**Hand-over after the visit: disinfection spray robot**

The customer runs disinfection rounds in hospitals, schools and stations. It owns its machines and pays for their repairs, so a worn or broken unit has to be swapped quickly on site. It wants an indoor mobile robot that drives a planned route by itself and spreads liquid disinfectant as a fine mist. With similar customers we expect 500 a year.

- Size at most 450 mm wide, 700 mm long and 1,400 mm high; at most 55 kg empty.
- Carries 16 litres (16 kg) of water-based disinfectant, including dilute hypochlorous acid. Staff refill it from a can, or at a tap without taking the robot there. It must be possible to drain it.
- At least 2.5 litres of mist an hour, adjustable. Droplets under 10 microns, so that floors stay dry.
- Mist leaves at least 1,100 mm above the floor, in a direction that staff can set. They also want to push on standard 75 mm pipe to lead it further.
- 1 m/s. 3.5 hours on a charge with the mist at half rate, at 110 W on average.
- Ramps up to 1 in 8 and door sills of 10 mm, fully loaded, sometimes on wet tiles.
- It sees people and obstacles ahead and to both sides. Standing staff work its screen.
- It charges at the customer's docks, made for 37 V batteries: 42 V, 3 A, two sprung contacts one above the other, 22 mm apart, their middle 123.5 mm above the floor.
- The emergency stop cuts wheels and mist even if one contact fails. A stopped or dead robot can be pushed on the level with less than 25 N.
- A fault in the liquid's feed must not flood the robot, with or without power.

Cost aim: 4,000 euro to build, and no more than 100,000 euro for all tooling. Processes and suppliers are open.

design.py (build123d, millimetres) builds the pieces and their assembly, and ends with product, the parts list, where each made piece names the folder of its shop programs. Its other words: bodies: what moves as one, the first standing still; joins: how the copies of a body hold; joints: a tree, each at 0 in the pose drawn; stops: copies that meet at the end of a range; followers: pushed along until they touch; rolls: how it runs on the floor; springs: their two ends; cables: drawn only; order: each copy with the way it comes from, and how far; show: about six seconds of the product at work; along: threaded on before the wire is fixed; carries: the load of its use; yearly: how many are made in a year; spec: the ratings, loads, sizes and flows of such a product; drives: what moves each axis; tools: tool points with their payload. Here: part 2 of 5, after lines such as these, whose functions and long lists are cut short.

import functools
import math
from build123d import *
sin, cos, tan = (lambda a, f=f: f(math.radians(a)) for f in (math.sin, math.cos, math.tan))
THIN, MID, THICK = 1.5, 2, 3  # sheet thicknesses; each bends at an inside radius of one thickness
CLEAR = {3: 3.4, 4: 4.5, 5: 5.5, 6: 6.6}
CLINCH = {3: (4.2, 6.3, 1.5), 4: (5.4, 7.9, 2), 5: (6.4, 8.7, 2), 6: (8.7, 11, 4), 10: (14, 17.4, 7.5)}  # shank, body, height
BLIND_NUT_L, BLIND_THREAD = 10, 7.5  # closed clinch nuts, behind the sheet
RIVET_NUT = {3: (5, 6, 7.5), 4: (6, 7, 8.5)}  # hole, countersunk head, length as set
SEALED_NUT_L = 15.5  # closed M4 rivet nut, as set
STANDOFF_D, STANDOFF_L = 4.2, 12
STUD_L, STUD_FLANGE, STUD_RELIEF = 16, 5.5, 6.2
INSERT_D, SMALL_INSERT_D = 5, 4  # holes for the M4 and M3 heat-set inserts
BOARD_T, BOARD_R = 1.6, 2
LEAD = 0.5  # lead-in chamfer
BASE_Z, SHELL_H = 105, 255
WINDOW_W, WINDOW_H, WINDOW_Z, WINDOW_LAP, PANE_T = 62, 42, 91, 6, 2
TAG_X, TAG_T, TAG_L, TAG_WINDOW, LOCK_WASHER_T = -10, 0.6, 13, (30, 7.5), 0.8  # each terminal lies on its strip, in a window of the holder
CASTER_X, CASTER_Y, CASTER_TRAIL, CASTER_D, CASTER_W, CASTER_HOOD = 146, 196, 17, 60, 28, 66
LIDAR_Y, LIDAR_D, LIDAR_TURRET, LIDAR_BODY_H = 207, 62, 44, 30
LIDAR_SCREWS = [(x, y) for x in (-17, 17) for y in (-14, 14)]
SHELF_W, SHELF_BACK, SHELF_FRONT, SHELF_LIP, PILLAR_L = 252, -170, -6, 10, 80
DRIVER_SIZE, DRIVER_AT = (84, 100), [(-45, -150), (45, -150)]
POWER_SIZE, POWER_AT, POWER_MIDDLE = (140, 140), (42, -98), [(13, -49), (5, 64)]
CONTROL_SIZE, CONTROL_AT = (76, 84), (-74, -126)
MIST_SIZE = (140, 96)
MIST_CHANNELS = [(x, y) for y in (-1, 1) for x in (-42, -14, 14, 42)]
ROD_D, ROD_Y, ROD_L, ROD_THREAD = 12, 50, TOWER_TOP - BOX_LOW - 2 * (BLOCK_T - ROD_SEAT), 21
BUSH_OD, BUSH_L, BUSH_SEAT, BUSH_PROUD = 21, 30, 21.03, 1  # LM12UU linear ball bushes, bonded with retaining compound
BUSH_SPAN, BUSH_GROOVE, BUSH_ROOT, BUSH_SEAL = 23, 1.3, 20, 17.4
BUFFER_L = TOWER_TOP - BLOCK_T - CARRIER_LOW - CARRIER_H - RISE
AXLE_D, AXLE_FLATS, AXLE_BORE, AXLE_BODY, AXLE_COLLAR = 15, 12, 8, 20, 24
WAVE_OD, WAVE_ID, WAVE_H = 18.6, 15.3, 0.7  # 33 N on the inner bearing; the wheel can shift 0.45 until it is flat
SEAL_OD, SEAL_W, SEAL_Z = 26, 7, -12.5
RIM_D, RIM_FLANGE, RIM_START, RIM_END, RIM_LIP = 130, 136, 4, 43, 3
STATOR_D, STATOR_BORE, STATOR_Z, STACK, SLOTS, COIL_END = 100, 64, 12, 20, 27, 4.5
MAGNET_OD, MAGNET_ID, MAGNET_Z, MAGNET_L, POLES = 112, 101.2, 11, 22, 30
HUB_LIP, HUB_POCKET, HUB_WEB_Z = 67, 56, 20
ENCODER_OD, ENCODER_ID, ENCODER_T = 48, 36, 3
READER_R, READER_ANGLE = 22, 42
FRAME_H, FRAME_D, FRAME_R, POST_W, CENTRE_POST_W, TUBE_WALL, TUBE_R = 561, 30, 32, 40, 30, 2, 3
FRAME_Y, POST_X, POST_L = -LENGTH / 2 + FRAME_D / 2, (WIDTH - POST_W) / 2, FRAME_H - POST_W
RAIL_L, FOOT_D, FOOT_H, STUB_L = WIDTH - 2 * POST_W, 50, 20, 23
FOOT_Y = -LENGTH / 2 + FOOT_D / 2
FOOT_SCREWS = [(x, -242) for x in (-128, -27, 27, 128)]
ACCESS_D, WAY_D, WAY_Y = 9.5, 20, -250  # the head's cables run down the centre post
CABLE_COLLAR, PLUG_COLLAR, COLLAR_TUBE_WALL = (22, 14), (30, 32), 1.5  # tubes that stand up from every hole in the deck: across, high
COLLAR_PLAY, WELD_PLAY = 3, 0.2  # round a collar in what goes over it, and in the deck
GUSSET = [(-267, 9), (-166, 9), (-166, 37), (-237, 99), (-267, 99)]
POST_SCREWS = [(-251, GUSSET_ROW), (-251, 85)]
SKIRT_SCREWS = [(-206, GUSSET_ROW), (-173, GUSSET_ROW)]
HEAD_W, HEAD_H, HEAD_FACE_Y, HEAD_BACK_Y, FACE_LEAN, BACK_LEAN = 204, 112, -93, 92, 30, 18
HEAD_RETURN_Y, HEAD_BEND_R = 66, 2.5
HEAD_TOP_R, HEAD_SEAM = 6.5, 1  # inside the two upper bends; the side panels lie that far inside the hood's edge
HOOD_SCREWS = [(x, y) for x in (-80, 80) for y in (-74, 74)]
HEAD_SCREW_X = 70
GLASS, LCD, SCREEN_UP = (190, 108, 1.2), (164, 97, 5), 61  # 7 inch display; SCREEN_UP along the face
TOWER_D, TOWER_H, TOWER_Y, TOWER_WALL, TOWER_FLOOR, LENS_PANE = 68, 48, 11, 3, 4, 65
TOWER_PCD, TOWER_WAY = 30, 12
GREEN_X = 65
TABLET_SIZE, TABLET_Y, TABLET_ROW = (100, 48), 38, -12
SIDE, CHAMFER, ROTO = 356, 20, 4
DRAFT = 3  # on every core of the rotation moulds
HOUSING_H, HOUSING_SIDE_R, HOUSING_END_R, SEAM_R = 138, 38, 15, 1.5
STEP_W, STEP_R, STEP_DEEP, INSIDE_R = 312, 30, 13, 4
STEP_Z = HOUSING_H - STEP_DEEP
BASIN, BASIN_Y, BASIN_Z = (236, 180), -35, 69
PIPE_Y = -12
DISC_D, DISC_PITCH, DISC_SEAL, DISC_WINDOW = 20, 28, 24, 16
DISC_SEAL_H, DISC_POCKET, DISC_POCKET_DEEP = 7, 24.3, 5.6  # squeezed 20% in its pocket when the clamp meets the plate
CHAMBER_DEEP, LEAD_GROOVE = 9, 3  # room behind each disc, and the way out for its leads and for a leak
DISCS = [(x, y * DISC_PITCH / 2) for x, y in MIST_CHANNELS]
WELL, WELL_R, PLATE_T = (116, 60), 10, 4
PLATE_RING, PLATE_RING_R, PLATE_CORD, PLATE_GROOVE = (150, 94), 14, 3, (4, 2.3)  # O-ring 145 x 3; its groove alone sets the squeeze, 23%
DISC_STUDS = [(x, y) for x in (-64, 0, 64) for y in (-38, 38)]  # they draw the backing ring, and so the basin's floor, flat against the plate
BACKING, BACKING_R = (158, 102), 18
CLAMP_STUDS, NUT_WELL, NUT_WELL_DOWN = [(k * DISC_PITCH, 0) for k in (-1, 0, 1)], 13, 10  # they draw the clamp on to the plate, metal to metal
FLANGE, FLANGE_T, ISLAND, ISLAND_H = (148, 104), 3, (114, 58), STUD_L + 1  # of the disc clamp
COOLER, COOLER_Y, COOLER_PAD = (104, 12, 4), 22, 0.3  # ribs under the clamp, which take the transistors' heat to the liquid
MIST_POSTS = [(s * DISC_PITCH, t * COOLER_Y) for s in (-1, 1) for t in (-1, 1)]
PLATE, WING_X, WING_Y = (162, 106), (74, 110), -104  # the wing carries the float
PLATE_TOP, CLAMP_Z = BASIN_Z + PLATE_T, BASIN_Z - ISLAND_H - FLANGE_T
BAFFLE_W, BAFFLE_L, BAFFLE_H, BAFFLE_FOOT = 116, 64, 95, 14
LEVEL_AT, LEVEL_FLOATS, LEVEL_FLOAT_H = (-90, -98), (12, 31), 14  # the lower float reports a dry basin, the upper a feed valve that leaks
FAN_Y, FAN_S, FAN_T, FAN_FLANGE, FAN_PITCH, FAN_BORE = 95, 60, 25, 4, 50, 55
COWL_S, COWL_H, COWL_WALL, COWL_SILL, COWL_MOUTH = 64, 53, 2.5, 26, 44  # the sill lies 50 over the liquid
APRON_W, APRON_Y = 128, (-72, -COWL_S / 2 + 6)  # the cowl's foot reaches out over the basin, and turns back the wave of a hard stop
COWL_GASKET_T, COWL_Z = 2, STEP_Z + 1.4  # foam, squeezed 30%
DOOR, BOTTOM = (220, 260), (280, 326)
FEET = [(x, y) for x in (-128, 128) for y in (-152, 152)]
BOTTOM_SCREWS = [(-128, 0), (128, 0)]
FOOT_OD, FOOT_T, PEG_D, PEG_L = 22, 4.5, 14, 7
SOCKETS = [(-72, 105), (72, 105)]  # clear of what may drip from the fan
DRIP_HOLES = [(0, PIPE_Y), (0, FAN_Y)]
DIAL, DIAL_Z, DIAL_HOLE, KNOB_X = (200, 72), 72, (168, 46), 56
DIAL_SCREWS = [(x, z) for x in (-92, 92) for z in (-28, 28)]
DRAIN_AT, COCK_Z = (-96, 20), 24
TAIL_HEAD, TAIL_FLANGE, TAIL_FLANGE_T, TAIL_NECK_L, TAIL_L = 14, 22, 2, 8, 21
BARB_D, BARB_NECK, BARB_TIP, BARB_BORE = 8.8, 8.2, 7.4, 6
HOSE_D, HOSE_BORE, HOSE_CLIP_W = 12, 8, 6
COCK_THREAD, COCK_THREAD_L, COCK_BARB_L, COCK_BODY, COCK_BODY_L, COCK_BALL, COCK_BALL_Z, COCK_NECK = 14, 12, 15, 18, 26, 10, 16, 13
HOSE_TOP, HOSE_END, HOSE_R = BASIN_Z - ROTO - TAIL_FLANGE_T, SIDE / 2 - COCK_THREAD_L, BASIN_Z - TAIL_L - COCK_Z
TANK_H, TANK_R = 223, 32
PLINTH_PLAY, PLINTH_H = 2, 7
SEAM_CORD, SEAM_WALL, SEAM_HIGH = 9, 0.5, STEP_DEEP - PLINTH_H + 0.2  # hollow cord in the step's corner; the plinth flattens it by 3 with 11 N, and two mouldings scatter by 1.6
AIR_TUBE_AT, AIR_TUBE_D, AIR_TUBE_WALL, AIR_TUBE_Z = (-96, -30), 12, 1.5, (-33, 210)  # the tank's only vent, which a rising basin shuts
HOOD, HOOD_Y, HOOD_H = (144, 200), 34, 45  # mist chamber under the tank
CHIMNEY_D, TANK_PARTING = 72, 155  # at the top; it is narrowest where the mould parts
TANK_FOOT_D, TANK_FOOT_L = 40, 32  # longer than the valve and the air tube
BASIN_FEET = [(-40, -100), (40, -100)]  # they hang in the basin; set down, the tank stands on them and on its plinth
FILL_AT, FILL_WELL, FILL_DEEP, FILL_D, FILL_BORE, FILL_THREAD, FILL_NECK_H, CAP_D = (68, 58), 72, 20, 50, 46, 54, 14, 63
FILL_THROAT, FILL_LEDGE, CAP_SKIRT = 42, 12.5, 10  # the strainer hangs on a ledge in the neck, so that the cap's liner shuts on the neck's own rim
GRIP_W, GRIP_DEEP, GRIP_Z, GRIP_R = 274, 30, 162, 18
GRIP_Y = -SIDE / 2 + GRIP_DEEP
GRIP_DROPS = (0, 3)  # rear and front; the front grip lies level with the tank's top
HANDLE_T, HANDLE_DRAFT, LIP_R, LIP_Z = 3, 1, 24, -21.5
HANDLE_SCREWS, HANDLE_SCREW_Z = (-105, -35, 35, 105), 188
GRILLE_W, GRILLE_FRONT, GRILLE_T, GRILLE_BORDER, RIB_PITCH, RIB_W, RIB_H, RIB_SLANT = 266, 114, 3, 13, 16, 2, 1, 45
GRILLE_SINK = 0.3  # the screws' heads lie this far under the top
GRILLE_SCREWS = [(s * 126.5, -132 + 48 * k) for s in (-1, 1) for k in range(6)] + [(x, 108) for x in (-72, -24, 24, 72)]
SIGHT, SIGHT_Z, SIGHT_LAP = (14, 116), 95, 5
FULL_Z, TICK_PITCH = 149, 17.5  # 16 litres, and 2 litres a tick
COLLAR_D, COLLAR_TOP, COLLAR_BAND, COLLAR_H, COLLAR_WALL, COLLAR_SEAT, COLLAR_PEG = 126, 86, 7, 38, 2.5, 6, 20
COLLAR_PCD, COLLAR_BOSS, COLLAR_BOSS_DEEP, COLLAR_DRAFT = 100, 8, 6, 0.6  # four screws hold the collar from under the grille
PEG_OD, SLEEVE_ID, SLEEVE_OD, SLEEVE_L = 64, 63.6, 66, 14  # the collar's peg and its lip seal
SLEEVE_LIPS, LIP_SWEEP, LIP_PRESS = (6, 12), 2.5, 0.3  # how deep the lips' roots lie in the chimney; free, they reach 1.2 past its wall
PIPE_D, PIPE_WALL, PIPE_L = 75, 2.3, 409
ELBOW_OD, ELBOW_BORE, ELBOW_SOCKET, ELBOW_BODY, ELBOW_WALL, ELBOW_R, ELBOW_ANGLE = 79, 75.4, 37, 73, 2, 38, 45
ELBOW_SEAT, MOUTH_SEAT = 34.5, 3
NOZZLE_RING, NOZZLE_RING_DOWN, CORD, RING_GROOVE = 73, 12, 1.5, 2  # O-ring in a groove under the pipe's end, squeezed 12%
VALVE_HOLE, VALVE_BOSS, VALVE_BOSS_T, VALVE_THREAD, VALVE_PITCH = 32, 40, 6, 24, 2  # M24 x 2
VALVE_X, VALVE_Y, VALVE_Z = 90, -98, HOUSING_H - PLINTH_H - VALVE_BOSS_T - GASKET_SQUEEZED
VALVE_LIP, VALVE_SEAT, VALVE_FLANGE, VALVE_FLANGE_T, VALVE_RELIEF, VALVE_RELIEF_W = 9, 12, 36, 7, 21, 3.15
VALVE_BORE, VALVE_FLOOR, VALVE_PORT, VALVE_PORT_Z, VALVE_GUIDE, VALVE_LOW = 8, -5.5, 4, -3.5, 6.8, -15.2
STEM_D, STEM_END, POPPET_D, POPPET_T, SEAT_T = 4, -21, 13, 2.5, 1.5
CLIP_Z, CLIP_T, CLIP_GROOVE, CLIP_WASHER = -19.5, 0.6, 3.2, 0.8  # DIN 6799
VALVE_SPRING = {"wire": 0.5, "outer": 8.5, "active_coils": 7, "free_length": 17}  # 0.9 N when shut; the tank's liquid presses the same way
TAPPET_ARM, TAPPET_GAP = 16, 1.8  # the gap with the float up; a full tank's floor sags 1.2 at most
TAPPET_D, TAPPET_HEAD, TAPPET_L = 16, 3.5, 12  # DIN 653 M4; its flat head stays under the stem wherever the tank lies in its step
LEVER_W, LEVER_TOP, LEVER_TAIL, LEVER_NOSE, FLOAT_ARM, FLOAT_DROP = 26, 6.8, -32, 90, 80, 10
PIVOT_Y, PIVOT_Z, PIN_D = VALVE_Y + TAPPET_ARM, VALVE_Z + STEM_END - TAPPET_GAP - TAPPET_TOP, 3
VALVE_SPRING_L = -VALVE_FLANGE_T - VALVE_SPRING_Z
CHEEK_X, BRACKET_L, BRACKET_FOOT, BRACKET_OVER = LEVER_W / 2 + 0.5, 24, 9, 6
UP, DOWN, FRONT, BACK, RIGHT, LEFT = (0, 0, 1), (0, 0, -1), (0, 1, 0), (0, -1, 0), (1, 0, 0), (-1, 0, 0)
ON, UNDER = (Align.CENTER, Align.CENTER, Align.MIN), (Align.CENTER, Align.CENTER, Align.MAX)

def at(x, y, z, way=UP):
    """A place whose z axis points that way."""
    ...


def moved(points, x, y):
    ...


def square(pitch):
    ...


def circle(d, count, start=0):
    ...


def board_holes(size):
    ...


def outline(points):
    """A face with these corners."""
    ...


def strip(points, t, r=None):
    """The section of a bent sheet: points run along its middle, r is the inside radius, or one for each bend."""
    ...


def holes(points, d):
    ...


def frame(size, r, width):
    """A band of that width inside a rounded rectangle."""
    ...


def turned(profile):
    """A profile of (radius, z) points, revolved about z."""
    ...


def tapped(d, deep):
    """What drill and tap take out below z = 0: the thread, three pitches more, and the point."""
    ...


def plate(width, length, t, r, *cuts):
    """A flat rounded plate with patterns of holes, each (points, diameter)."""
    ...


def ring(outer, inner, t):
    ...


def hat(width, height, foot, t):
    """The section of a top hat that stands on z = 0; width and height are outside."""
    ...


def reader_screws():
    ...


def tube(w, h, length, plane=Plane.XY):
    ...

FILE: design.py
def make_foot_rail():
    screws = moved(FOOT_SCREWS, 0, -FOOT_Y)
    with BuildPart() as part:
        add(tube(FOOT_D, FOOT_H, RAIL_L, Plane.YZ.offset(-RAIL_L / 2)))
        extrude(holes(screws, ACCESS_D), amount=FOOT_H, mode=Mode.SUBTRACT)
        extrude(holes(screws, CLEAR[5]), amount=-FOOT_H, mode=Mode.SUBTRACT)
        extrude(holes([(0, FRAME_Y - FOOT_Y)], WAY_D), amount=FOOT_H, mode=Mode.SUBTRACT)
        extrude(holes([(0, WAY_Y - FOOT_Y)], CABLE_COLLAR[0] + 2 * COLLAR_PLAY), amount=-FOOT_H, mode=Mode.SUBTRACT)  # round the deck's collar and its weld
    return part.part


def make_foot_stub():
    return tube(POST_W, FOOT_H, STUB_L)


def make_corner_cheek():
    with BuildPart() as part:
        with BuildSketch() as blank:
            Rectangle(POST_W, POST_W, align=(Align.MIN, Align.MIN))
            fillet(blank.vertices().sort_by(Axis((0, 0, 0), (1, 1, 0)))[-1], FRAME_R)
        extrude(amount=MID / 2, both=True)
    return part.part


def make_corner_cap():
    edge = POST_W - MID / 2
    with BuildPart() as part:
        extrude(strip([(edge, 0), (edge, edge), (0, edge)], MID, FRAME_R - MID), amount=FRAME_D / 2 - MID, both=True)
    return part.part


def make_gusset():
    with BuildPart() as part:
        with BuildSketch() as blank:
            add(outline(moved(GUSSET, -FRAME_Y, 0)))
            fillet(blank.vertices(), 2)
            add(holes(moved(POST_SCREWS + SKIRT_SCREWS, -FRAME_Y, 0), CLEAR[3]), mode=Mode.SUBTRACT)
        extrude(amount=MID)
    return part.part


# ======== Head

def head_corners(inset):
    """The corners of the head's side view, inset from its skin: foot and top of the face, top and foot of the back."""
    low, top = MID + inset, HEAD_H - inset
    face, back = HEAD_FACE_Y + inset / cos(FACE_LEAN), HEAD_BACK_Y - inset / cos(BACK_LEAN)
    return [(face + low * tan(FACE_LEAN), low), (face + top * tan(FACE_LEAN), top), (back - top * tan(BACK_LEAN), top), (back - low * tan(BACK_LEAN), low)]


def screen_plane():
    y, z = head_corners(0)[0]
    return Plane((0, y + SCREEN_UP * sin(FACE_LEAN), z + SCREEN_UP * cos(FACE_LEAN)), x_dir=RIGHT, z_dir=(0, -cos(FACE_LEAN), sin(FACE_LEAN)))


def make_head_hood():
    low = MID + THIN / 2
    with BuildPart() as part:
        with BuildSketch(Plane.YZ):
            add(strip([(-HEAD_RETURN_Y, low), *head_corners(THIN / 2), (HEAD_RETURN_Y, low)], THIN, [HEAD_BEND_R, HEAD_TOP_R, HEAD_TOP_R, HEAD_BEND_R]))
        extrude(amount=HEAD_W / 2, both=True)
        with BuildSketch(screen_plane()):
            RectangleRounded(LCD[0] + 1, LCD[1] + 1, 1)
        extrude(amount=-THIN, mode=Mode.SUBTRACT)
        with BuildSketch(Plane.XY.offset(HEAD_H)):
            add(holes([(0, TOWER_Y)], TOWER_WAY))
            add(holes(moved(circle(TOWER_PCD, 3), 0, TOWER_Y), CLEAR[3]))
            add(holes([(GREEN_X, TOWER_Y)], 16.2))
        extrude(amount=-THIN, mode=Mode.SUBTRACT)
        extrude(holes(HOOD_SCREWS, CLINCH[3][0]), amount=MID + THIN, mode=Mode.SUBTRACT)
    return part.part


def make_head_side():
    with BuildPart() as part:
        with BuildSketch() as blank:
            add(outline(head_corners(THIN)))
            fillet(blank.vertices().group_by(Axis.Y)[-1], HEAD_TOP_R)
            fillet(blank.vertices().group_by(Axis.Y)[0], HEAD_BEND_R)
            with Locations((0, MID)):  # tongue between the hood's return flanges
                Rectangle(2 * HEAD_RETURN_Y - 0.6, 4, align=(Align.CENTER, Align.MIN))
        extrude(amount=THIN / 2, both=True)
    return part.part


def make_head_base():
    return plate(HEAD_W - 2, 2 * HEAD_RETURN_Y + 36, MID, 3, (HOOD_SCREWS, CLEAR[3]), ([(-HEAD_SCREW_X, 0), (HEAD_SCREW_X, 0)], CLEAR[4]), ([(0, 0)], WAY_D),
                 (moved(board_holes(TABLET_SIZE), 0, TABLET_Y), STANDOFF_D))


def tower_bore():
    seat, bore = LENS_PANE / 2 + 0.15, TOWER_D / 2 - TOWER_WALL
    return [(seat, TOWER_H), (seat, TOWER_H - PANE_T - 0.5), (bore - 2, TOWER_H - PANE_T - 0.5), (bore - 2, TOWER_FLOOR), (TOWER_WAY / 2, TOWER_FLOOR)]


def make_camera_tower():
    with BuildPart() as part:
        add(turned([*tower_bore(), (TOWER_WAY / 2, 0), (TOWER_D / 2, 0), (TOWER_D / 2, TOWER_H)]))
        extrude(holes(circle(TOWER_PCD, 3), CLEAR[3]), amount=TOWER_FLOOR, mode=Mode.SUBTRACT)
    return part.part


def make_camera_window():
    with BuildPart() as part:
        Cylinder(LENS_PANE / 2, PANE_T, align=ON)
    return part.part


# ======== Atomizer: both vessels are an outer form less the same form inset by the wall

def hollow(size, y, r, floor, way, grow, root=INSIDE_R):
    """A drafted recess with a filleted floor, open upward (way 1) or downward (-1), grown all round; size and r hold at its floor."""
    deep = 100
    spread = grow + (deep - grow) * tan(DRAFT)
    with BuildPart() as part:
        with BuildSketch(Plane(at(0, y, floor + way * (deep - grow), (0, 0, -way)))):
            RectangleRounded(size[0] + 2 * spread, size[1] + 2 * spread, r + spread)
        extrude(amount=deep, taper=DRAFT)
        fillet(part.edges().group_by(Axis.Z)[0 if way > 0 else -1], root + grow)
    return part.part


def round_well(d, deep, grow):
    """A drafted round recess under z = 0, grown all round; d holds at its floor."""
    with BuildPart() as part:
        with Locations((0, 0, -deep - grow)):
            Cone(d / 2 + grow * (1 - tan(DRAFT)), d / 2 + grow + deep * tan(DRAFT), deep + grow, align=ON)
        fillet(part.edges().group_by(Axis.Z)[0], INSIDE_R + grow)
    return part.part


@functools.cache
def housing_form(inset):
    side, high = SIDE - 2 * inset, HOUSING_H - 2 * inset
    with BuildPart() as part:
        with BuildSketch(Plane.XY.offset(inset)) as plan:
            Rectangle(side, side)
            chamfer(plan.vertices(), CHAMFER - inset * (2 - math.sqrt(2)))
        extrude(amount=high)
        if not inset:
            fillet(part.edges().group_by(Axis.Z)[-1], SEAM_R)
        for plane, r in ((Plane.XZ, HOUSING_SIDE_R), (Plane.YZ, HOUSING_END_R)):
            with BuildSketch(plane) as view:
                with Locations((0, inset)):
                    Rectangle(side, high + 10, align=(Align.CENTER, Align.MIN))
                fillet(view.vertices().group_by(Axis.Y)[0], r - inset)
            extrude(amount=SIDE, both=True, mode=Mode.INTERSECT)
        add(hollow((STEP_W, STEP_W), 0, STEP_R, STEP_Z, 1, inset), mode=Mode.SUBTRACT)
        add(hollow(BASIN, BASIN_Y, 16, BASIN_Z, 1, inset), mode=Mode.SUBTRACT)
        if inset:  # the melt rounds the corner under the basin's rim
            fillet([edge for rim in part.faces().filter_by(Axis.Z).sort_by(Axis.Z)[-2].inner_wires() for edge in rim.edges()], SEAM_R)
    return part.part


def make_mist_housing():
    with BuildPart() as part:
        add(housing_form(0))
        add(housing_form(ROTO), mode=Mode.SUBTRACT)
        with BuildSketch():
            RectangleRounded(*DOOR, 20)
            add(holes(FEET + BOTTOM_SCREWS, INSERT_D))
        extrude(amount=ROTO, mode=Mode.SUBTRACT)
        with BuildSketch(Plane.XY.offset(BASIN_Z)):
            with Locations((0, PIPE_Y)):
                RectangleRounded(*WELL, WELL_R)
            add(holes(moved(DISC_STUDS, 0, PIPE_Y), STUD_RELIEF))
            add(holes([LEVEL_AT], 8.2))
            add(holes([DRAIN_AT], TAIL_HEAD))
        extrude(amount=-ROTO, mode=Mode.SUBTRACT)
        with BuildSketch(Plane.XY.offset(STEP_Z)):
            add(holes([(0, FAN_Y)], FAN_BORE))
            add(holes(moved(square(FAN_PITCH), 0, FAN_Y), CLEAR[4]))
        extrude(amount=-ROTO, mode=Mode.SUBTRACT)
        with BuildSketch(Plane.XZ.offset(-SIDE / 2)):
            with Locations((0, DIAL_Z)):
                RectangleRounded(*DIAL_HOLE, 8)
            add(holes(moved(DIAL_SCREWS, 0, DIAL_Z), INSERT_D))
            add(holes([(DRAIN_AT[0], COCK_Z)], COCK_THREAD + LEAD))
        extrude(amount=ROTO, mode=Mode.SUBTRACT)
    return part.part


def grip_outline(drop, grow):
    low, middle, top = GRIP_Z - drop - grow, (GRIP_Z + TANK_H) / 2, TANK_H + 40
    side = [(GRIP_W / 2 + grow + (z - middle) * tan(DRAFT), z) for z in (low, top)]
    with BuildSketch() as view:
        add(outline([*side, *[(-x, z) for x, z in side[::-1]]]))
        fillet(view.vertices().group_by(Axis.Y)[0], GRIP_R + grow)
    return view.sketch


def grip_recess(drop, grow):
    with BuildPart() as part:
        with BuildSketch(Plane.XZ.offset(-GRIP_Y - grow)):
            add(grip_outline(drop, grow))
        extrude(amount=2 * GRIP_DEEP)
        fillet(part.edges().group_by(Axis.Y)[-1], 2 + grow)
        if grow:  # the melt rounds the corner behind its rim
            with BuildSketch(Plane.XZ.offset(SIDE / 2 - grow).reverse()):
                add(Rot(0, 0, 180) * grip_outline(drop, grow + 1))
            extrude(amount=1.5, taper=45)
    return part.part


def tank_foot(inset):
    """It hangs from z = 0, the plinth's underside."""
    root, tip, blend = TANK_FOOT_D / 2 - inset, inset - TANK_FOOT_L, 2 + inset
    with BuildPart() as part:
        with BuildSketch(Plane.XZ) as section:
            add(outline([(0, tip), (root + tip * tan(DRAFT), tip), (root, inset), (root + blend, inset), (root + blend, inset + 1), (0, inset + 1)]))
            fillet(section.vertices().group_by(Axis.Y)[0].sort_by(Axis.X)[-1], 8 - inset)
            fillet(section.vertices().filter_by_position(Axis.Y, inset - 0.1, inset + 0.1).sort_by(Axis.X)[0], blend)
        revolve(axis=Axis.Z)
    return part.part


def chimney_radius(z):
    return CHIMNEY_D / 2 + (abs(z - TANK_PARTING) - (TANK_H - TANK_PARTING)) * tan(DRAFT)


def plinth_step(grow):
    """What is missing round the plinth, which stands in the housing's step."""
    plinth = STEP_W - 2 * (PLINTH_PLAY + grow)
    with BuildPart() as part:
        with BuildSketch(Plane.XY.offset(grow)):
            Rectangle(SIDE + 40, SIDE + 40)
            RectangleRounded(plinth, plinth, STEP_R - PLINTH_PLAY - grow, mode=Mode.SUBTRACT)
        extrude(amount=-3 * PLINTH_H)
        fillet(part.faces().sort_by(Axis.Z)[-1].inner_wires()[0].edges(), 4.3 if grow else 1)
    return part.part


@functools.cache
def tank_form(inset):
    side = SIDE - 2 * inset
    with BuildPart() as part:
        with BuildSketch(Plane.YZ) as view:
            with Locations((0, inset - PLINTH_H)):
                Rectangle(side, TANK_H + PLINTH_H - 2 * inset, align=(Align.CENTER, Align.MIN))
            fillet(view.vertices().group_by(Axis.Y)[-1], TANK_R - inset)
        extrude(amount=side / 2, both=True)
        chamfer([e for f in part.faces().filter_by(Axis.X) for e in f.edges() if e.center().Z > PLINTH_H], CHAMFER - inset * (2 - math.sqrt(2)))
        add(plinth_step(inset), mode=Mode.SUBTRACT)
        if not inset:
            low = part.faces().filter_by(Axis.Z).group_by(Axis.Z)
            fillet(low[1][0].outer_wire().edges(), SEAM_R)
            chamfer(part.edges().group_by(Axis.Z)[0], 2.5)  # leads the plinth into its step
        add(hollow(HOOD, HOOD_Y, 20, HOOD_H, -1, inset, 10), mode=Mode.SUBTRACT)
        if inset:  # the melt rounds the inside corners of the floor
            low = part.faces().filter_by(Axis.Z).group_by(Axis.Z)
            fillet(low[1][0].outer_wire().edges(), SEAM_R)
            fillet(part.edges().group_by(Axis.Z)[0], 2.6)
        with Locations(*[(x, y, -PLINTH_H) for x, y in BASIN_FEET]):
            add(tank_foot(inset))
        with Locations((*FILL_AT, TANK_H)):
            add(round_well(FILL_WELL, FILL_DEEP, inset), mode=Mode.SUBTRACT)
        for k, drop in enumerate(GRIP_DROPS):
            add(grip_recess(drop, inset), rotation=(0, 0, 180 * k), mode=Mode.SUBTRACT)
        with Locations((0, PIPE_Y, 0)):
            add(turned([(0, 0), *[(chimney_radius(z) + inset, z) for z in (0, TANK_PARTING, TANK_H)], (0, TANK_H)]), mode=Mode.SUBTRACT)
    return part.part


def handle_nuts():
    """On the back wall of each grip, looking out."""
    return [at(x, -end * GRIP_Y, HANDLE_SCREW_Z - drop, (0, end, 0)) for end, drop in zip((-1, 1), GRIP_DROPS) for x in HANDLE_SCREWS]


def make_tank():
    with BuildPart() as part:
        add(tank_form(0))
        add(tank_form(ROTO), mode=Mode.SUBTRACT)
        for z, points, d in ((TANK_H, GRILLE_SCREWS, SMALL_INSERT_D), (TANK_H - FILL_DEEP, [FILL_AT], FILL_D), (ROTO - PLINTH_H, [(VALVE_X, VALVE_Y)], VALVE_HOLE),
                             (ROTO - PLINTH_H, [AIR_TUBE_AT], AIR_TUBE_D + WELD_PLAY)):
            with BuildSketch(Plane.XY.offset(z)):
                add(holes(points, d))
            extrude(amount=-ROTO, mode=Mode.SUBTRACT)
        with Locations(*handle_nuts()):
            CounterSinkHole(RIVET_NUT[4][0] / 2, RIVET_NUT[4][1] / 2, 2 * ROTO, counter_sink_angle=90)
        with BuildSketch(Plane.XZ.offset(-SIDE / 2)):
            with Locations((0, SIGHT_Z)):
                SlotOverall(SIGHT[1], SIGHT[0], rotation=90)
        extrude(amount=ROTO, mode=Mode.SUBTRACT)
    return part.part


def make_air_tube():
    return ring(AIR_TUBE_D, AIR_TUBE_D - 2 * AIR_TUBE_WALL, AIR_TUBE_Z[1] - AIR_TUBE_Z[0])


def make_seam_seal():  # drawn as the tank flattens it
    with BuildSketch() as section:
        flat = math.pi * (SEAM_CORD - SEAM_HIGH) / 2
        SlotCenterToCenter(flat, SEAM_HIGH)
        SlotCenterToCenter(flat, SEAM_HIGH - 2 * SEAM_WALL, mode=Mode.SUBTRACT)
    inward = INSIDE_R + flat / 2
    return cord_ring((STEP_W - 2 * inward,) * 2, STEP_R - inward, section.sketch)


def sight_ticks():
    return [(-SIGHT[0] / 2, FULL_Z - SIGHT_Z - k * TICK_PITCH) for k in range(7)]


def make_level_window():
    with BuildPart() as part:
        with BuildSketch():
            SlotOverall(SIGHT[1] + 2 * SIGHT_LAP, SIGHT[0] + 2 * SIGHT_LAP, rotation=90)
        extrude(amount=PANE_T)
        with BuildSketch(Plane.XY.offset(PANE_T)):
            with Locations(*sight_ticks()):
                Rectangle(SIGHT[0], 0.2, align=(Align.MIN, Align.CENTER))
        extrude(amount=-0.3, mode=Mode.SUBTRACT)
    return part.part


def make_atomizer_floor():
    return plate(*BOTTOM, THIN, 10, (FEET + BOTTOM_SCREWS, CLEAR[4]), (SOCKETS, 16.2), (DRIP_HOLES, 8))


def foot_profile():
    return [(PEG_D / 2 - 1.5, -PEG_L), (PEG_D / 2, 1.5 - PEG_L), (PEG_D / 2, 0), (FOOT_OD / 2, 0), (FOOT_OD / 2, FOOT_T)]


def make_foot():
    return turned([(4.5, -PEG_L), *foot_profile(), (CLEAR[4] / 2, FOOT_T), (CLEAR[4] / 2, 0), (4.5, 0)])


def make_control_panel():
    with BuildPart() as part:
        with BuildSketch():
            RectangleRounded(*DIAL, 5)
            add(holes(DIAL_SCREWS, CLEAR[4]), mode=Mode.SUBTRACT)
            add(holes([(KNOB_X, 0)], 7.3), mode=Mode.SUBTRACT)
            with Locations((-KNOB_X / 2, 0)):  # air inlet
                with GridLocations(7, 0, 15, 1):
                    SlotOverall(DIAL_HOLE[1] - 6, 4, rotation=90, mode=Mode.SUBTRACT)
        extrude(amount=THIN)
    return part.part


def disc_plate_blank():
    (x, y), (near, far) = (v / 2 for v in PLATE), WING_X
    with BuildPart() as part:
        with BuildSketch() as blank:
            add(outline([(-x, -y), (near, -y), (near, WING_Y), (far, WING_Y), (far, y), (-x, y)]))
            fillet(blank.vertices(), 8)
            add(holes(DISCS, DISC_WINDOW), mode=Mode.SUBTRACT)
        extrude(amount=PLATE_T)
    return part.part


def make_disc_plate():
    width, deep = PLATE_GROOVE
    with BuildPart() as part:
        add(disc_plate_blank())
        extrude(frame([side + width for side in PLATE_RING], PLATE_RING_R + width / 2, width), amount=deep, mode=Mode.SUBTRACT)
    return part.part


def make_backing_ring():
    with BuildPart() as part:
        add(plate(*BACKING, THICK, BACKING_R, (DISC_STUDS, CLEAR[4])))
        add(plate(WELL[0] + 1, WELL[1] + 1, THICK, WELL_R), mode=Mode.SUBTRACT)
    return part.part


def make_disc_clamp():  # it seats the discs, roofs the mist board and cools it
    # Its top is bedded on the plate in thermal paste, which is no piece
    top = FLANGE_T + ISLAND_H
    with BuildPart() as part:
        add(plate(*FLANGE, FLANGE_T, 8))
        add(plate(*ISLAND, top, WELL_R - 1))
        with Locations(*[(x, y, top) for x, y in CLAMP_STUDS]):
            CounterBoreHole(CLEAR[4] / 2, STUD_RELIEF / 2, 1.2)  # clears the stud's weld flange
        extrude(holes(CLAMP_STUDS, NUT_WELL), amount=top - NUT_WELL_DOWN, mode=Mode.SUBTRACT)
        with Locations(*[(x, y, top) for x, y in DISCS]):
            Hole(DISC_POCKET / 2, DISC_POCKET_DEEP)
            Cone(DISC_POCKET / 2, DISC_POCKET / 2 + LEAD, LEAD, align=UNDER, mode=Mode.SUBTRACT)
            Hole(DISC_WINDOW / 2, CHAMBER_DEEP)
        with Locations(*[(x, s * (DISC_PITCH + FLANGE[1]) / 2, top) for x, s in MIST_CHANNELS]):
            Box(LEAD_GROOVE, FLANGE[1], CHAMBER_DEEP, align=UNDER, mode=Mode.SUBTRACT)
        with Locations((0, -COOLER_Y, 0), (0, COOLER_Y, 0)):
            Box(*COOLER, align=UNDER)
        with Locations(*[at(x, y, -COOLER[2], DOWN) for x, y in MIST_POSTS]):
            add(tapped(3, 7), mode=Mode.SUBTRACT)
    return part.part


def tail_profile():
    """From the barb's tip up the outside, about the basin's floor."""
    under, flange, head = -ROTO - TAIL_FLANGE_T, TAIL_FLANGE / 2, TAIL_HEAD / 2
    neck = under - TAIL_NECK_L
    return [(BARB_TIP / 2, -TAIL_L), (BARB_D / 2, neck - 1), (BARB_D / 2, neck), (BARB_NECK / 2, neck), (BARB_NECK / 2, under), (flange, under), (flange, -ROTO), (head, -ROTO), (head, 0)]


def make_drain_tail():  # welded in from below, so that the basin drains dry
    return turned([(BARB_BORE / 2, -TAIL_L), *tail_profile(), (BARB_BORE / 2, 0)])


def make_baffle():
    with BuildPart() as part:
        with BuildSketch(Plane.XZ):
            add(hat(BAFFLE_W, BAFFLE_H, BAFFLE_FOOT, THIN))
        extrude(amount=BAFFLE_L / 2, both=True)
    return part.part


def cowl_radius(z):
    return FAN_BORE / 2 - z * tan(2)


def cowl_mouth():
    """The opening toward the basin, with the draft of its slide."""
    with BuildPart() as part:
        with BuildSketch(Plane.XZ.offset(FAN_S)):
            with Locations((0, (COWL_SILL + COWL_H - COWL_WALL - 2) / 2)):
                RectangleRounded(COWL_MOUTH + 1.5, COWL_H - COWL_WALL - COWL_SILL - 0.5, 4)
        extrude(amount=-FAN_S, taper=1)
    return part.part


def make_air_cowl():
    roof = COWL_H - COWL_WALL
    with BuildPart() as part:
        with BuildSketch() as foot:
            Rectangle(COWL_S, COWL_S)
            with Locations((0, APRON_Y[0])):
                Rectangle(APRON_W, APRON_Y[1] - APRON_Y[0], align=(Align.CENTER, Align.MIN))
            fillet(foot.vertices(), 6)
            add(holes(square(FAN_PITCH), CLEAR[4]), mode=Mode.SUBTRACT)
        extrude(amount=COWL_WALL)
        Cone(cowl_radius(0) + COWL_WALL, cowl_radius(COWL_H) + COWL_WALL, COWL_H, align=ON)
        fillet(part.edges().group_by(Axis.Z)[-1], COWL_WALL)
        Cone(cowl_radius(0), cowl_radius(roof), roof, align=ON, mode=Mode.SUBTRACT)
        add(cowl_mouth(), mode=Mode.SUBTRACT)
    return part.part


def make_cowl_gasket():
    return plate(COWL_S + 4, COWL_S + 4, COWL_GASKET_T, 8, (square(FAN_PITCH), CLEAR[4]), ([(0, 0)], FAN_BORE))


def collar_screws():
    return circle(COLLAR_PCD, 4, 45)

def make_top_grille():
    length, middle = GRILLE_FRONT - GRIP_Y, (GRILLE_FRONT + GRIP_Y) / 2
    field = (GRILLE_W - 2 * GRILLE_BORDER, length - 2 * GRILLE_BORDER)
    with BuildPart() as part:
        with BuildSketch() as blank:
            with Locations((0, middle)):
                Rectangle(GRILLE_W, length)
            fillet(blank.vertices().group_by(Axis.Y)[-1], 4)
        extrude(amount=GRILLE_T)
        with BuildSketch(Plane.XY.offset(GRILLE_T)):  # slanting ribs in a raised border, stopped at the collar and the filler cap
            with Locations((0, middle)):
                RectangleRounded(field[0] - 2 * RIB_W, field[1] - 2 * RIB_W, 4 - RIB_W)
            with Locations(Location((0, middle, 0), -RIB_SLANT)), GridLocations(0, RIB_PITCH, 1, 22):
                Rectangle(2 * GRILLE_W, RIB_PITCH - RIB_W, mode=Mode.SUBTRACT)
            with Locations((0, middle)):
                add(frame(field, 4, RIB_W))
            add(holes([(0, PIPE_Y)], COLLAR_D + 2), mode=Mode.SUBTRACT)
            add(holes([FILL_AT], CAP_D + 7), mode=Mode.SUBTRACT)
        extrude(amount=RIB_H)
        with BuildSketch():
            add(holes([FILL_AT], CAP_D + 3))
            add(holes([(0, PIPE_Y)], CHIMNEY_D + 1))
        extrude(amount=GRILLE_T, mode=Mode.SUBTRACT)
        with Locations(*[(x, y, GRILLE_T) for x, y in GRILLE_SCREWS]):
            CounterSinkHole(3.6 / 2, 6 / 2 + GRILLE_SINK, counter_sink_angle=90)  # coarse, for the moulding's shrinkage
        with Locations(*[at(x, PIPE_Y + y, 0, DOWN) for x, y in collar_screws()]):
            CounterSinkHole(3.6 / 2, 6 / 2 + GRILLE_SINK, counter_sink_angle=90)
    return part.part


def handle_skin():
    """The handle's top and lip from the side, about the top of the recess's back wall, with all that lies under them."""
    low = GRIP_Z + 2.5 - TANK_H
    with BuildSketch() as section:
        add(outline([(0, GRILLE_T), (-GRIP_DEEP, GRILLE_T), (-GRIP_DEEP, low), ((low - GRILLE_T) * tan(HANDLE_DRAFT), low)]))
        fillet(section.vertices().sort_by(Axis((0, 0, 0), (-1, 1, 0)))[-1], LIP_R)
    return section.sketch


def handle_blank():
    low, half, t = GRIP_Z + 2.5 - TANK_H, GRIP_W / 2 - 2.5, HANDLE_T
    lean = (GRILLE_T - low) * tan(HANDLE_DRAFT)
    with BuildSketch() as fingers:
        add(outline([(-GRIP_DEEP - 1, low), (-GRIP_DEEP - 1, LIP_Z), (t - GRIP_DEEP, LIP_Z), (t - GRIP_DEEP, GRILLE_T - t), (-t - 1.1, GRILLE_T - t), (lean - t - 1.1, low)]))
        fillet([v for v in fingers.vertices() if v.Y > LIP_Z + 1 and v.X < -GRIP_DEEP / 2], LIP_R - t)
    with BuildPart() as part:
        with BuildSketch(Plane.YZ):
            add(handle_skin())
            add(fingers.sketch, mode=Mode.SUBTRACT)
        extrude(amount=half, both=True)
        with BuildSketch(Plane.XZ) as view:
            add(outline([(-half, GRILLE_T), (lean - half, low), (half - lean, low), (half, GRILLE_T)]))
            fillet(view.vertices().group_by(Axis.Y)[0], GRIP_R - 2.5)
        extrude(amount=GRIP_DEEP, mode=Mode.INTERSECT)
    return part.part


def make_handle():
    with BuildPart() as part:
        add(handle_blank())
        with BuildSketch(Plane.XZ):
            add(holes([(x, HANDLE_SCREW_Z - TANK_H) for x in HANDLE_SCREWS], CLEAR[4]))
        extrude(amount=2 * HANDLE_T, mode=Mode.SUBTRACT)
    return part.part


def collar_profile():
    """From the peg's tip up the bore to the top, down the skirt, and back under it."""
    peg, seat, skirt, w = PEG_OD / 2, PIPE_D / 2 + 0.03, COLLAR_D / 2, COLLAR_WALL
    return [(peg - w + 0.2, -COLLAR_PEG), (peg - w - 0.1, COLLAR_SEAT), (seat, COLLAR_SEAT), (seat + 0.3, COLLAR_H), (COLLAR_TOP / 2, COLLAR_H), (skirt - 0.2, COLLAR_BAND), (skirt, 0),
            (skirt - w, 0), (skirt - w - 0.2, COLLAR_BAND - 0.8), (seat + w + 2, COLLAR_H - 3.5), (seat + w + 0.6, COLLAR_H - 3.5), (seat + w, COLLAR_SEAT - w), (peg + 0.3, COLLAR_SEAT - w),
            (peg - 0.1, -COLLAR_PEG)]


def make_collar():
    profile, cored = collar_profile(), COLLAR_H - COLLAR_BOSS_DEEP
    with BuildPart() as part:
        with Locations(*collar_screws()):  # hollow bosses, which end in the cone's wall
            Cone(COLLAR_BOSS / 2, COLLAR_BOSS / 2 + COLLAR_H * tan(COLLAR_DRAFT), COLLAR_H, align=ON)
            Cylinder(SMALL_INSERT_D / 2, COLLAR_BOSS_DEEP, align=ON, mode=Mode.SUBTRACT)
            with Locations((0, 0, COLLAR_BOSS_DEEP)):
                Cone(SMALL_INSERT_D / 2, SMALL_INSERT_D / 2 - cored * tan(COLLAR_DRAFT), cored, align=ON, mode=Mode.SUBTRACT)
        add(turned([(0, 0), *[(r + 1, z) for r, z in profile[7:10]], (0, profile[9][1])]), mode=Mode.INTERSECT)
        add(turned(profile))
    return part.part


def make_mist_pipe():
    with BuildPart() as part:
        add(ring(PIPE_D, PIPE_D - 2 * PIPE_WALL, PIPE_L))
        with Locations((0, 0, PIPE_L - NOZZLE_RING_DOWN - RING_GROOVE / 2)):
            add(ring(PIPE_D, NOZZLE_RING, RING_GROOVE), mode=Mode.SUBTRACT)
    return part.part


def elbow_mouth():
    """The outlet's rim; its z axis points into the elbow."""
    way = Vector(0, sin(ELBOW_ANGLE), cos(ELBOW_ANGLE))
    return Plane(Vector(0, ELBOW_R * (1 - cos(ELBOW_ANGLE)), ELBOW_SOCKET + ELBOW_R * sin(ELBOW_ANGLE)) + way * ELBOW_SOCKET, x_dir=RIGHT, z_dir=-way)


def elbow_bend(d, spigot):
    """The bend, and the spigot that enters the mouth; its end is coned for draft."""
    with BuildPart() as part:
        with BuildSketch(Plane.XY.offset(ELBOW_SOCKET)):
            Circle(d / 2)
        revolve(axis=Axis((0, ELBOW_R, ELBOW_SOCKET), LEFT), revolution_arc=ELBOW_ANGLE)
        with Locations(elbow_mouth().offset(ELBOW_SOCKET)):
            add(turned([(0, 0), (d / 2, 0), (d / 2, -spigot), (0, -spigot - d / 2 * tan(4))]))
    return part.part


def elbow_core():
    """The passage, as one straight core draws it."""
    bore, passage = ELBOW_BORE / 2, ELBOW_BODY / 2 - ELBOW_WALL
    with BuildPart() as part:
        add(elbow_bend(2 * passage, MOUTH_SEAT + 1))
        with Locations((0, 0, ELBOW_SOCKET)):
            Cone(passage - 0.05, passage - 0.8, 2 * ELBOW_R, align=ON, mode=Mode.INTERSECT)
        add(turned([(0, -20), (bore + 0.35, -20), (bore + 0.35, 0), (bore, ELBOW_SEAT), (passage + 0.2, ELBOW_SEAT), (passage + 0.1, ELBOW_SOCKET), (0, ELBOW_SOCKET)]))
    return part.part


def make_nozzle_elbow():
    with BuildPart() as part:
        add(elbow_bend(ELBOW_BODY, MOUTH_SEAT - ELBOW_WALL * tan(4)))
        add(turned([(0, 0), (ELBOW_OD / 2, 0), (ELBOW_OD / 2, ELBOW_SOCKET - 0.5), (ELBOW_BODY / 2, ELBOW_SOCKET), (0, ELBOW_SOCKET)]))
        add(elbow_core(), mode=Mode.SUBTRACT)
    return part.part


def mouth_bore():
    seat, step = ELBOW_BODY / 2 + 0.1, ELBOW_SOCKET - MOUTH_SEAT
    return [(ELBOW_BORE / 2, 0), (ELBOW_BORE / 2, step - 2), (ELBOW_BODY / 2 - ELBOW_WALL, step - 2), (ELBOW_BODY / 2 - ELBOW_WALL, step), (seat, step), (seat, ELBOW_SOCKET)]


def mouth_outside():
    ease = ELBOW_OD / 2 - ELBOW_R  # clears the first socket on the inside of the bend
    return [(ELBOW_OD / 2, 0), (ELBOW_OD / 2, ELBOW_SOCKET - ease), (ELBOW_R, ELBOW_SOCKET)]


def make_nozzle_mouth():  # the elbow's second socket is cemented on, as no slide draws at a slant
    return turned([*mouth_bore(), *mouth_outside()[::-1]])


# ======== Feed valve and float

def valve_neck():
    neck, shoulder = VALVE_THREAD / 2, VALVE_SEAT - 1
    return [(VALVE_LIP / 2, VALVE_SEAT), (VALVE_LIP / 2 + 1, shoulder), (neck - 1.3, shoulder), (neck, shoulder - 1.3), (neck, 0), (VALVE_FLANGE / 2, 0), (VALVE_FLANGE / 2, -VALVE_FLANGE_T)]


def valve_guide():
    r = VALVE_GUIDE / 2
    return [(r - LEAD, VALVE_LOW), (r, VALVE_LOW + LEAD), (r, -VALVE_FLANGE_T), (VALVE_FLANGE / 2, -VALVE_FLANGE_T)]


def make_valve_body():
    guide = STEM_D / 2 + 0.1
    with BuildPart() as part:
        add(turned([(guide, VALVE_LOW), (guide, VALVE_FLOOR), (VALVE_BORE / 2, VALVE_FLOOR), (VALVE_BORE / 2, VALVE_SEAT), *valve_neck(), *valve_guide()[-2::-1]]))
        add(ring(VALVE_THREAD, VALVE_RELIEF, VALVE_RELIEF_W), mode=Mode.SUBTRACT)
        with Locations(at(0, 0, VALVE_PORT_Z, RIGHT)):
            Cylinder(VALVE_PORT / 2, VALVE_FLANGE, mode=Mode.SUBTRACT)
    return part.part


def poppet_profile():
    under = VALVE_SEAT + SEAT_T
    return [(STEM_D / 2 - LEAD, STEM_END), (STEM_D / 2, STEM_END + LEAD), (STEM_D / 2, under), (POPPET_D / 2, under), (POPPET_D / 2, under + POPPET_T)]


def make_poppet():
    with BuildPart() as part:
        add(turned([(0, STEM_END), *poppet_profile(), (0, VALVE_SEAT + SEAT_T + POPPET_T)]))
        with Locations((0, 0, CLIP_Z)):
            add(ring(STEM_D, CLIP_GROOVE, CLIP_T + 0.1), mode=Mode.SUBTRACT)
    return part.part


def make_valve_washer():
    return ring(POPPET_D, STEM_D - 0.4, SEAT_T)  # stretched over the stem


def make_valve_spring():
    return ring(VALVE_SPRING["outer"], VALVE_SPRING["outer"] - 2 * VALVE_SPRING["wire"], VALVE_SPRING_L)


def make_float_bracket():  # one on each side of the lever; x = 0 is its inner face
    with BuildPart() as part:
        with BuildSketch(Plane.XZ):
            add(strip([(-BRACKET_FOOT, THIN / 2), (THIN / 2, THIN / 2), (THIN / 2, PIVOT_Z + BRACKET_OVER - PLATE_TOP)], THIN))
        extrude(amount=BRACKET_L / 2, both=True)
        with Locations(at(0, 0, PIVOT_Z - PLATE_TOP, RIGHT)):
            Cylinder(PIN_D / 2 + 0.1, 4 * THIN, mode=Mode.SUBTRACT)
    return part.part


def make_float_lever():
    x, top, floor = (LEVER_W - THIN) / 2, LEVER_TOP - THIN / 2, PLATE_TOP - PIVOT_Z
    nose = (floor + LEVER_NOSE * sin(FLOAT_DROP)) / cos(FLOAT_DROP)
    with BuildPart() as part:
        with BuildSketch(Plane.YZ):  # tail and nose meet the disc plate at the two ends of the swing
            add(strip([(LEVER_TAIL, floor), (LEVER_TAIL, top), (LEVER_NOSE - THIN / 2, top), (LEVER_NOSE - THIN / 2, nose)], THIN))
        extrude(amount=LEVER_W / 2 - 2 * THIN - 1, both=True)
        with BuildSketch(Plane.XZ):
            add(strip([(-x, -5), (-x, top), (x, top), (x, -5)], THIN))
        extrude(amount=7, both=True)
        with Locations(at(0, 0, 0, RIGHT)):
            Cylinder(PIN_D / 2 + 0.15, 2 * LEVER_W, mode=Mode.SUBTRACT)
        extrude(holes([(0, -TAPPET_ARM), (0, FLOAT_ARM)], CLEAR[4]), amount=LEVER_TOP, mode=Mode.SUBTRACT)
    return part.part


# ======== Circuit boards, bare

def make_wheel_driver():
    return plate(*DRIVER_SIZE, BOARD_T, BOARD_R, (board_holes(DRIVER_SIZE), 3.2))


def make_power_board():
    return plate(*POWER_SIZE, BOARD_T, BOARD_R, (board_holes(POWER_SIZE) + POWER_MIDDLE, 3.2))


def make_motion_controller():
    return plate(*CONTROL_SIZE, BOARD_T, BOARD_R, (board_holes(CONTROL_SIZE), 3.2))


def make_mist_board():
    return plate(*MIST_SIZE, BOARD_T, BOARD_R, (MIST_POSTS, 3.2))


# ======== Standard parts

def hexagon(flats, t, bore=0):
    with BuildPart() as part:
        with BuildSketch():
            RegularPolygon(flats / 2, 6, major_radius=False)
            if bore:
                Circle(bore / 2, mode=Mode.SUBTRACT)
        extrude(amount=t)
    return part.part


def screw(d, length, head, key):
    """head: its profile from the shank outward and up; key: the hexagon socket."""
    top = head[-1][1]
    with BuildPart() as part:
        add(turned([(0, -length), (0.4 * d, -length), (d / 2, 0.1 * d - length), *head, (0, top)]))
        with Locations((0, 0, top - 0.35 * d)):
            add(hexagon(key, d), mode=Mode.SUBTRACT)
    return part.part


def button_screw(d, length):
    r, high, key = {3: (2.85, 1.65, 2), 4: (3.8, 2.2, 2.5), 5: (4.75, 2.75, 3), 6: (5.25, 3.3, 4)}[d]
    return screw(d, length, [(d / 2, 0), (r, 0), (r, 0.15 * high), (0.9 * r, 0.4 * high), (0.5 * r, high)], key)


def cap_screw(d, length):
    r, key = {3: (2.75, 2.5), 4: (3.5, 3), 5: (4.25, 4), 6: (5, 5)}[d]
    return screw(d, length, [(d / 2, 0), (r, 0), (r, 0.9 * d), (r - 0.1 * d, d)], key)


def sunk_screw(d, length):
    return screw(d, length, [(d / 2, -0.62 * d), (1.12 * d, 0)], 0.6 * d)


def make_grille_screw():
    with BuildPart() as part:
        add(turned([(0, -6), (1.2, -6), (1.5, -5.7), (1.5, -1.5), (3, 0), (0, 0)]))
        with Locations(*[Rot(0, 0, a) for a in (0, 90)]):  # cross recess
            Box(2.8, 0.6, 1.8, mode=Mode.SUBTRACT)
    return part.part


def make_terminal_screw():
    with BuildPart() as part:
        add(turned([(0, -6), (1.2, -6), (1.5, -5.7), (1.5, 0), (2.8, 0), (2.8, 1.1), (1.6, 2.4), (0, 2.4)]))
        with Locations(*[Location((0, 0, 2.4), a) for a in (0, 90)]):  # cross recess
            Box(3, 0.6, 3, mode=Mode.SUBTRACT)
    return part.part


def make_lock_washer():  # pressed flat
    with BuildPart() as part:
        add(ring(6.2, 3.6, LOCK_WASHER_T))
        with Locations(Location((3.1, 0, LOCK_WASHER_T / 2), (30, 0, 0))):
            Box(3.1, 0.25, 4 * LOCK_WASHER_T, mode=Mode.SUBTRACT)
    return part.part


def make_tappet_screw():  # drawn without its knurl
    with BuildPart() as part:
        Cylinder(TAPPET_D / 2, TAPPET_HEAD, align=ON)
        Cylinder(2, TAPPET_L, align=UNDER)
    return part.part


def lock_nut(d):
    flats, t, high = {4: (7, 3.2, 5)}[d]
    with BuildPart() as part:
        add(hexagon(flats, t, d))
        add(ring(0.92 * flats, d, high))
    return part.part


def clinch_nut(d):
    shank, body, high = CLINCH[d]
    return turned([(d / 2, -0.9), (shank / 2, -0.9), (shank / 2, 0), (body / 2, 0), (body / 2, high), (d / 2, high)])


def blind_nut(d):
    shank, body, _ = CLINCH[d]
    return turned([(d / 2, -0.9), (shank / 2, -0.9), (shank / 2, 0), (body / 2, 0), (body / 2, BLIND_NUT_L), (0, BLIND_NUT_L), (0, BLIND_THREAD), (d / 2, BLIND_THREAD)])


def rivet_nut(d, wall=TUBE_WALL, sealed=False):
    """As set: its neck has folded to a collar behind the wall."""
    hole, head, length = RIVET_NUT[d]
    r, neck, collar, under = hole / 2, d / 2 + 0.3, 1.35 * hole / 2, -wall - 1.2
    end = [(r, -SEALED_NUT_L), (0, -SEALED_NUT_L), (0, 1 - SEALED_NUT_L), (d / 2, 1 - SEALED_NUT_L)] if sealed else [(r, -length), (d / 2, -length)]
    return turned([(neck, 0), (head / 2, 0), (r, r - head / 2), (r, -wall), (collar, -wall), (collar, under), (r, under), *end, (d / 2, under), (neck, under)])


def closed_insert(d, outer, length):
    return turned([(d / 2, 0), (outer / 2, 0), (outer / 2, -length), (0, -length), (0, 1 - length), (d / 2, 1 - length)])


def make_weld_stud():
    return turned([(0, 0), (STUD_FLANGE / 2, 0), (STUD_FLANGE / 2, 1), (2, 1), (2, STUD_L), (0, STUD_L)])


def grommet(hole, bore, t):
    r, flange = hole / 2, hole / 2 + 2.5
    return turned([(bore / 2, 2), (flange, 2), (flange, 0), (r, 0), (r, -t), (flange, -t), (flange, -t - 2), (bore / 2, -t - 2)])


def o_ring(bore):
    with BuildPart() as part:
        Torus((bore + CORD) / 2, CORD / 2)
    return part.part


def cord_ring(size, r, section):
    """A cord whose middle follows a rounded rectangle."""
    with BuildSketch() as plan:
        RectangleRounded(*size, r)
    with BuildPart() as part:
        with BuildSketch(Plane.XZ):
            with Locations((size[0] / 2, 0)):
                add(section)
        sweep(path=plan.wire())
    return part.part


def make_plate_seal():
    return cord_ring(PLATE_RING, PLATE_RING_R, holes([(0, 0)], PLATE_CORD))


def make_drain_hose():
    """About the tail's axis and the housing's underside."""
    with BuildPart() as part:
        with BuildLine(Plane.YZ):
            FilletPolyline((0, HOSE_TOP), (0, COCK_Z), (HOSE_END - DRAIN_AT[1], COCK_Z), radius=HOSE_R)
        with BuildSketch(Plane.XY.offset(HOSE_TOP)):
            Circle(HOSE_D / 2)
            Circle(HOSE_BORE / 2, mode=Mode.SUBTRACT)
        sweep()
    return part.part


def make_hose_clip():
    with BuildPart() as part:
        Cylinder(HOSE_D / 2 + 0.4, HOSE_CLIP_W, align=ON)
        with Locations((-HOSE_D / 2, 0, 0)):  # its ear, pinched
            Box(6, 4, HOSE_CLIP_W, align=ON)
        Hole(HOSE_D / 2 - 0.2)
    return part.part


def make_collar_sleeve():
    """About the tank's top: two thin lips, drawn as the chimney sweeps them back."""
    low, body, lips = GRILLE_T + 1 - COLLAR_PEG, SLEEVE_OD / 2, []
    for deep in SLEEVE_LIPS[::-1]:
        tip, z = chimney_radius(TANK_H - deep + LIP_SWEEP) + LIP_PRESS, LIP_SWEEP - deep
        lips += [(body, -deep - 0.5), (tip, z - 0.2), (tip, z + 0.2), (body, 0.5 - deep)]
    return turned([(SLEEVE_ID / 2, low), (body, low), *lips, (body, low + SLEEVE_L), (SLEEVE_ID / 2, low + SLEEVE_L)])


def make_valve_boss():
    r, thread = VALVE_HOLE / 2, VALVE_THREAD / 2
    return turned([(thread, -VALVE_BOSS_T), (VALVE_BOSS / 2, -VALVE_BOSS_T), (VALVE_BOSS / 2, 0), (r, 0), (r, ROTO), (thread, ROTO)])


def make_filler_neck():
    throat, bore, thread, flange = FILL_THROAT / 2, FILL_BORE / 2, FILL_THREAD / 2, CAP_D / 2
    return turned([(throat, -ROTO), (FILL_D / 2, -ROTO), (FILL_D / 2, 0), (flange, 0), (flange, 2), (thread, 2), (thread, FILL_NECK_H), (bore, FILL_NECK_H), (bore, FILL_LEDGE), (throat, FILL_LEDGE)])


def make_filler_strainer():  # its mesh is drawn as a wall
    r, rim = FILL_THROAT / 2 - 0.5, FILL_BORE / 2 - 0.5
    return turned([(r - 0.6, 1), (rim, 1), (rim, 0), (r, 0), (r - 3, -60), (0, -60), (0, -59.4), (r - 3.6, -59.4)])


def make_filler_cap():
    """About the neck's rim; its top lies level with the grille's ribs."""
    top = FILL_DEEP + GRILLE_T + RIB_H - FILL_NECK_H
    with BuildPart() as part:
        add(turned([(FILL_THREAD / 2, -CAP_SKIRT), (CAP_D / 2, -CAP_SKIRT), (CAP_D / 2, top), (0, top), (0, 0), (FILL_THREAD / 2, 0)]))
        with BuildSketch(Plane.XY.offset(top)):  # finger wells beside a bar
            Circle(CAP_D / 2 - 2.5)
            Rectangle(CAP_D, 6, mode=Mode.SUBTRACT)
        extrude(amount=3 - top, mode=Mode.SUBTRACT)
    return part.part


def cable_bush(hole, deep):
    r = hole / 2
    return turned([(r - 0.5, 0.8), (r + 1, 0.8), (r + 1, 0), (r, 0), (r, -deep), (r - 0.5, -deep)])


def e_clip(groove, outer, t):
    with BuildPart() as part:
        add(ring(outer, groove, t))
        Box(0.8 * groove, outer, t, align=(Align.CENTER, Align.MIN, Align.MIN), mode=Mode.SUBTRACT)
    return part.part


def make_pillar():
    with BuildPart() as part:
        add(hexagon(7, PILLAR_L))
        Cylinder(2, 8, align=UNDER)
        with Locations((0, 0, PILLAR_L)):
            Hole(2, 10)
    return part.part


def make_bush():
    with BuildPart() as part:
        Cylinder(BUSH_OD / 2, BUSH_L, align=ON)
        chamfer(part.edges().filter_by(GeomType.CIRCLE), 0.02 * BUSH_OD)
        with Locations((0, 0, (BUSH_L - BUSH_SPAN) / 2), (0, 0, (BUSH_L + BUSH_SPAN) / 2 - BUSH_GROOVE)):
            add(ring(BUSH_OD + 1, BUSH_ROOT, BUSH_GROOVE), mode=Mode.SUBTRACT)
        with Locations(at(0, 0, 0, DOWN), at(0, 0, BUSH_L)):  # the end seals lie a little inside the sleeve
            Hole(BUSH_SEAL / 2, 0.03 * BUSH_OD)
        Hole(ROD_D / 2 + 0.02)
    return part.part


def make_bump_stop():
    return turned([(0, -10), (3, -10), (3, 0), (10, 0), (10, 2), (9, BUFFER_L), (0, BUFFER_L)])


def make_shaft_seal():
    r, outer = AXLE_D / 2, SEAL_OD / 2
    return turned([(r + 1.5, 0), (outer, 0), (outer, SEAL_W), (outer - 1.5, SEAL_W), (outer - 1.5, 2), (r + 2.2, 2), (r + 2.2, 6.5), (r + 1.4, 6.5), (r, 5), (r + 1.4, 2)])


def make_wave_washer():
    return ring(WAVE_OD, WAVE_ID, WAVE_H)  # the room that its waves take


# ======== Bought units

def make_stator():
    with BuildPart() as part:
        add(ring(STATOR_D, STATOR_BORE, STACK))
        with Locations((0, 0, STACK / 2)), PolarLocations(STATOR_D / 2, SLOTS):
            Box(5, 2, STACK, mode=Mode.SUBTRACT)
    return part.part


def make_coil_ends():
    r = STATOR_D / 2 - 8.5
    with BuildPart() as part:
        with BuildSketch():
            with PolarLocations(r, SLOTS, 180 / SLOTS):
                RectangleRounded(12, 7.6, 2)
        extrude(amount=COIL_END)
        add(ring(2 * r - 6, 2 * r - 11, COIL_END))  # the leads from coil to coil
    return part.part


def make_magnet_ring():
    with BuildPart() as part:
        add(ring(MAGNET_OD, MAGNET_ID, MAGNET_L))
        with Locations((0, 0, MAGNET_L / 2)), PolarLocations(MAGNET_ID / 2, POLES):
            Box(5, 0.6, MAGNET_L, mode=Mode.SUBTRACT)
    return part.part


def make_encoder_reader():
    with BuildPart() as part:
        with BuildSketch():
            SlotArc(CenterArc((0, 0), READER_R, 180 - READER_ANGLE, 2 * READER_ANGLE), 8)
            add(holes(reader_screws(), CLEAR[3]), mode=Mode.SUBTRACT)
        extrude(amount=-2)
        with Locations((-READER_R + 1, 0, 0)):
            Box(9, 14, HUB_WEB_Z - RIM_START - ENCODER_T - 1, align=UNDER)
    return part.part


def make_caster_stem():
    with BuildPart() as part:
        Cylinder(5, 20, align=ON)
        add(Pos(0, 0, -4) * hexagon(40, 4))
        Cylinder(8, 16, align=UNDER)  # king pin
    return part.part


def make_caster_fork():
    r, axle, low = CASTER_HOOD / 2, CASTER_D / 2 - BASE_Z, 23 - BASE_Z
    with BuildPart() as part:
        with BuildSketch(Plane.XY.offset(-4.2)):
            Circle(r)
        extrude(amount=low + 4.2)
        with Locations((0, CASTER_TRAIL + 6, low)):  # the legs
            Box(48, 28, -low - 16, align=ON)
        with BuildSketch(Plane.XY.offset(-16.2)):
            Circle(r - 3)
            with Locations((0, CASTER_TRAIL + 6)):
                Rectangle(48, 28, mode=Mode.SUBTRACT)
        extrude(amount=low, mode=Mode.SUBTRACT)
        with Locations((0, r, -34)):
            Box(CASTER_W + 4, 2 * r, BASE_Z, align=UNDER, mode=Mode.SUBTRACT)
        with BuildSketch(Plane.YZ):  # the hood is cut on a slant
            add(outline([(-r - 1, -25), (CASTER_TRAIL - 7, low + 3), (CASTER_TRAIL - 4, low), (-r - 1, low)]))
        extrude(amount=r, both=True, mode=Mode.SUBTRACT)
        Cylinder(8.1, 16.2, align=UNDER, mode=Mode.SUBTRACT)
        with Locations(at(0, CASTER_TRAIL, axle, RIGHT)):
            Cylinder(4, 2 * r - 8)
        with Locations(at(r - 7, CASTER_TRAIL, axle, RIGHT), at(7 - r, CASTER_TRAIL, axle, LEFT)):
            add(hexagon(10, 6))
    return part.part


def make_caster_wheel():
    with BuildPart() as part:
        Cylinder(CASTER_D / 2, CASTER_W)
        fillet(part.edges().filter_by(GeomType.CIRCLE), CASTER_W / 2 - 1)
        Cylinder(8, CASTER_W + 3.6)
        Hole(4.1)
    return part.part


def case(size, r, ears=(), d=3):
    """A rounded box with flat ears for its screws."""
    with BuildPart() as part:
        add(plate(*size, r))
        for x, y in ears:
            with Locations((x - math.copysign(3, x), y, 0)):
                Box(16, 12, 2, align=ON)
        if ears:
            extrude(holes(ears, CLEAR[d]), amount=2, mode=Mode.SUBTRACT)
    return part.part


def make_lidar():
    with BuildPart() as part:
        Cylinder(LIDAR_D / 2, LIDAR_BODY_H, align=ON)
        Cylinder(LIDAR_TURRET / 2, LIDAR_BODY_H + 42, align=ON)
        fillet(part.edges().group_by(Axis.Z)[-1], 3)
        extrude(holes(LIDAR_SCREWS, 3), amount=6, mode=Mode.SUBTRACT)
    return part.part
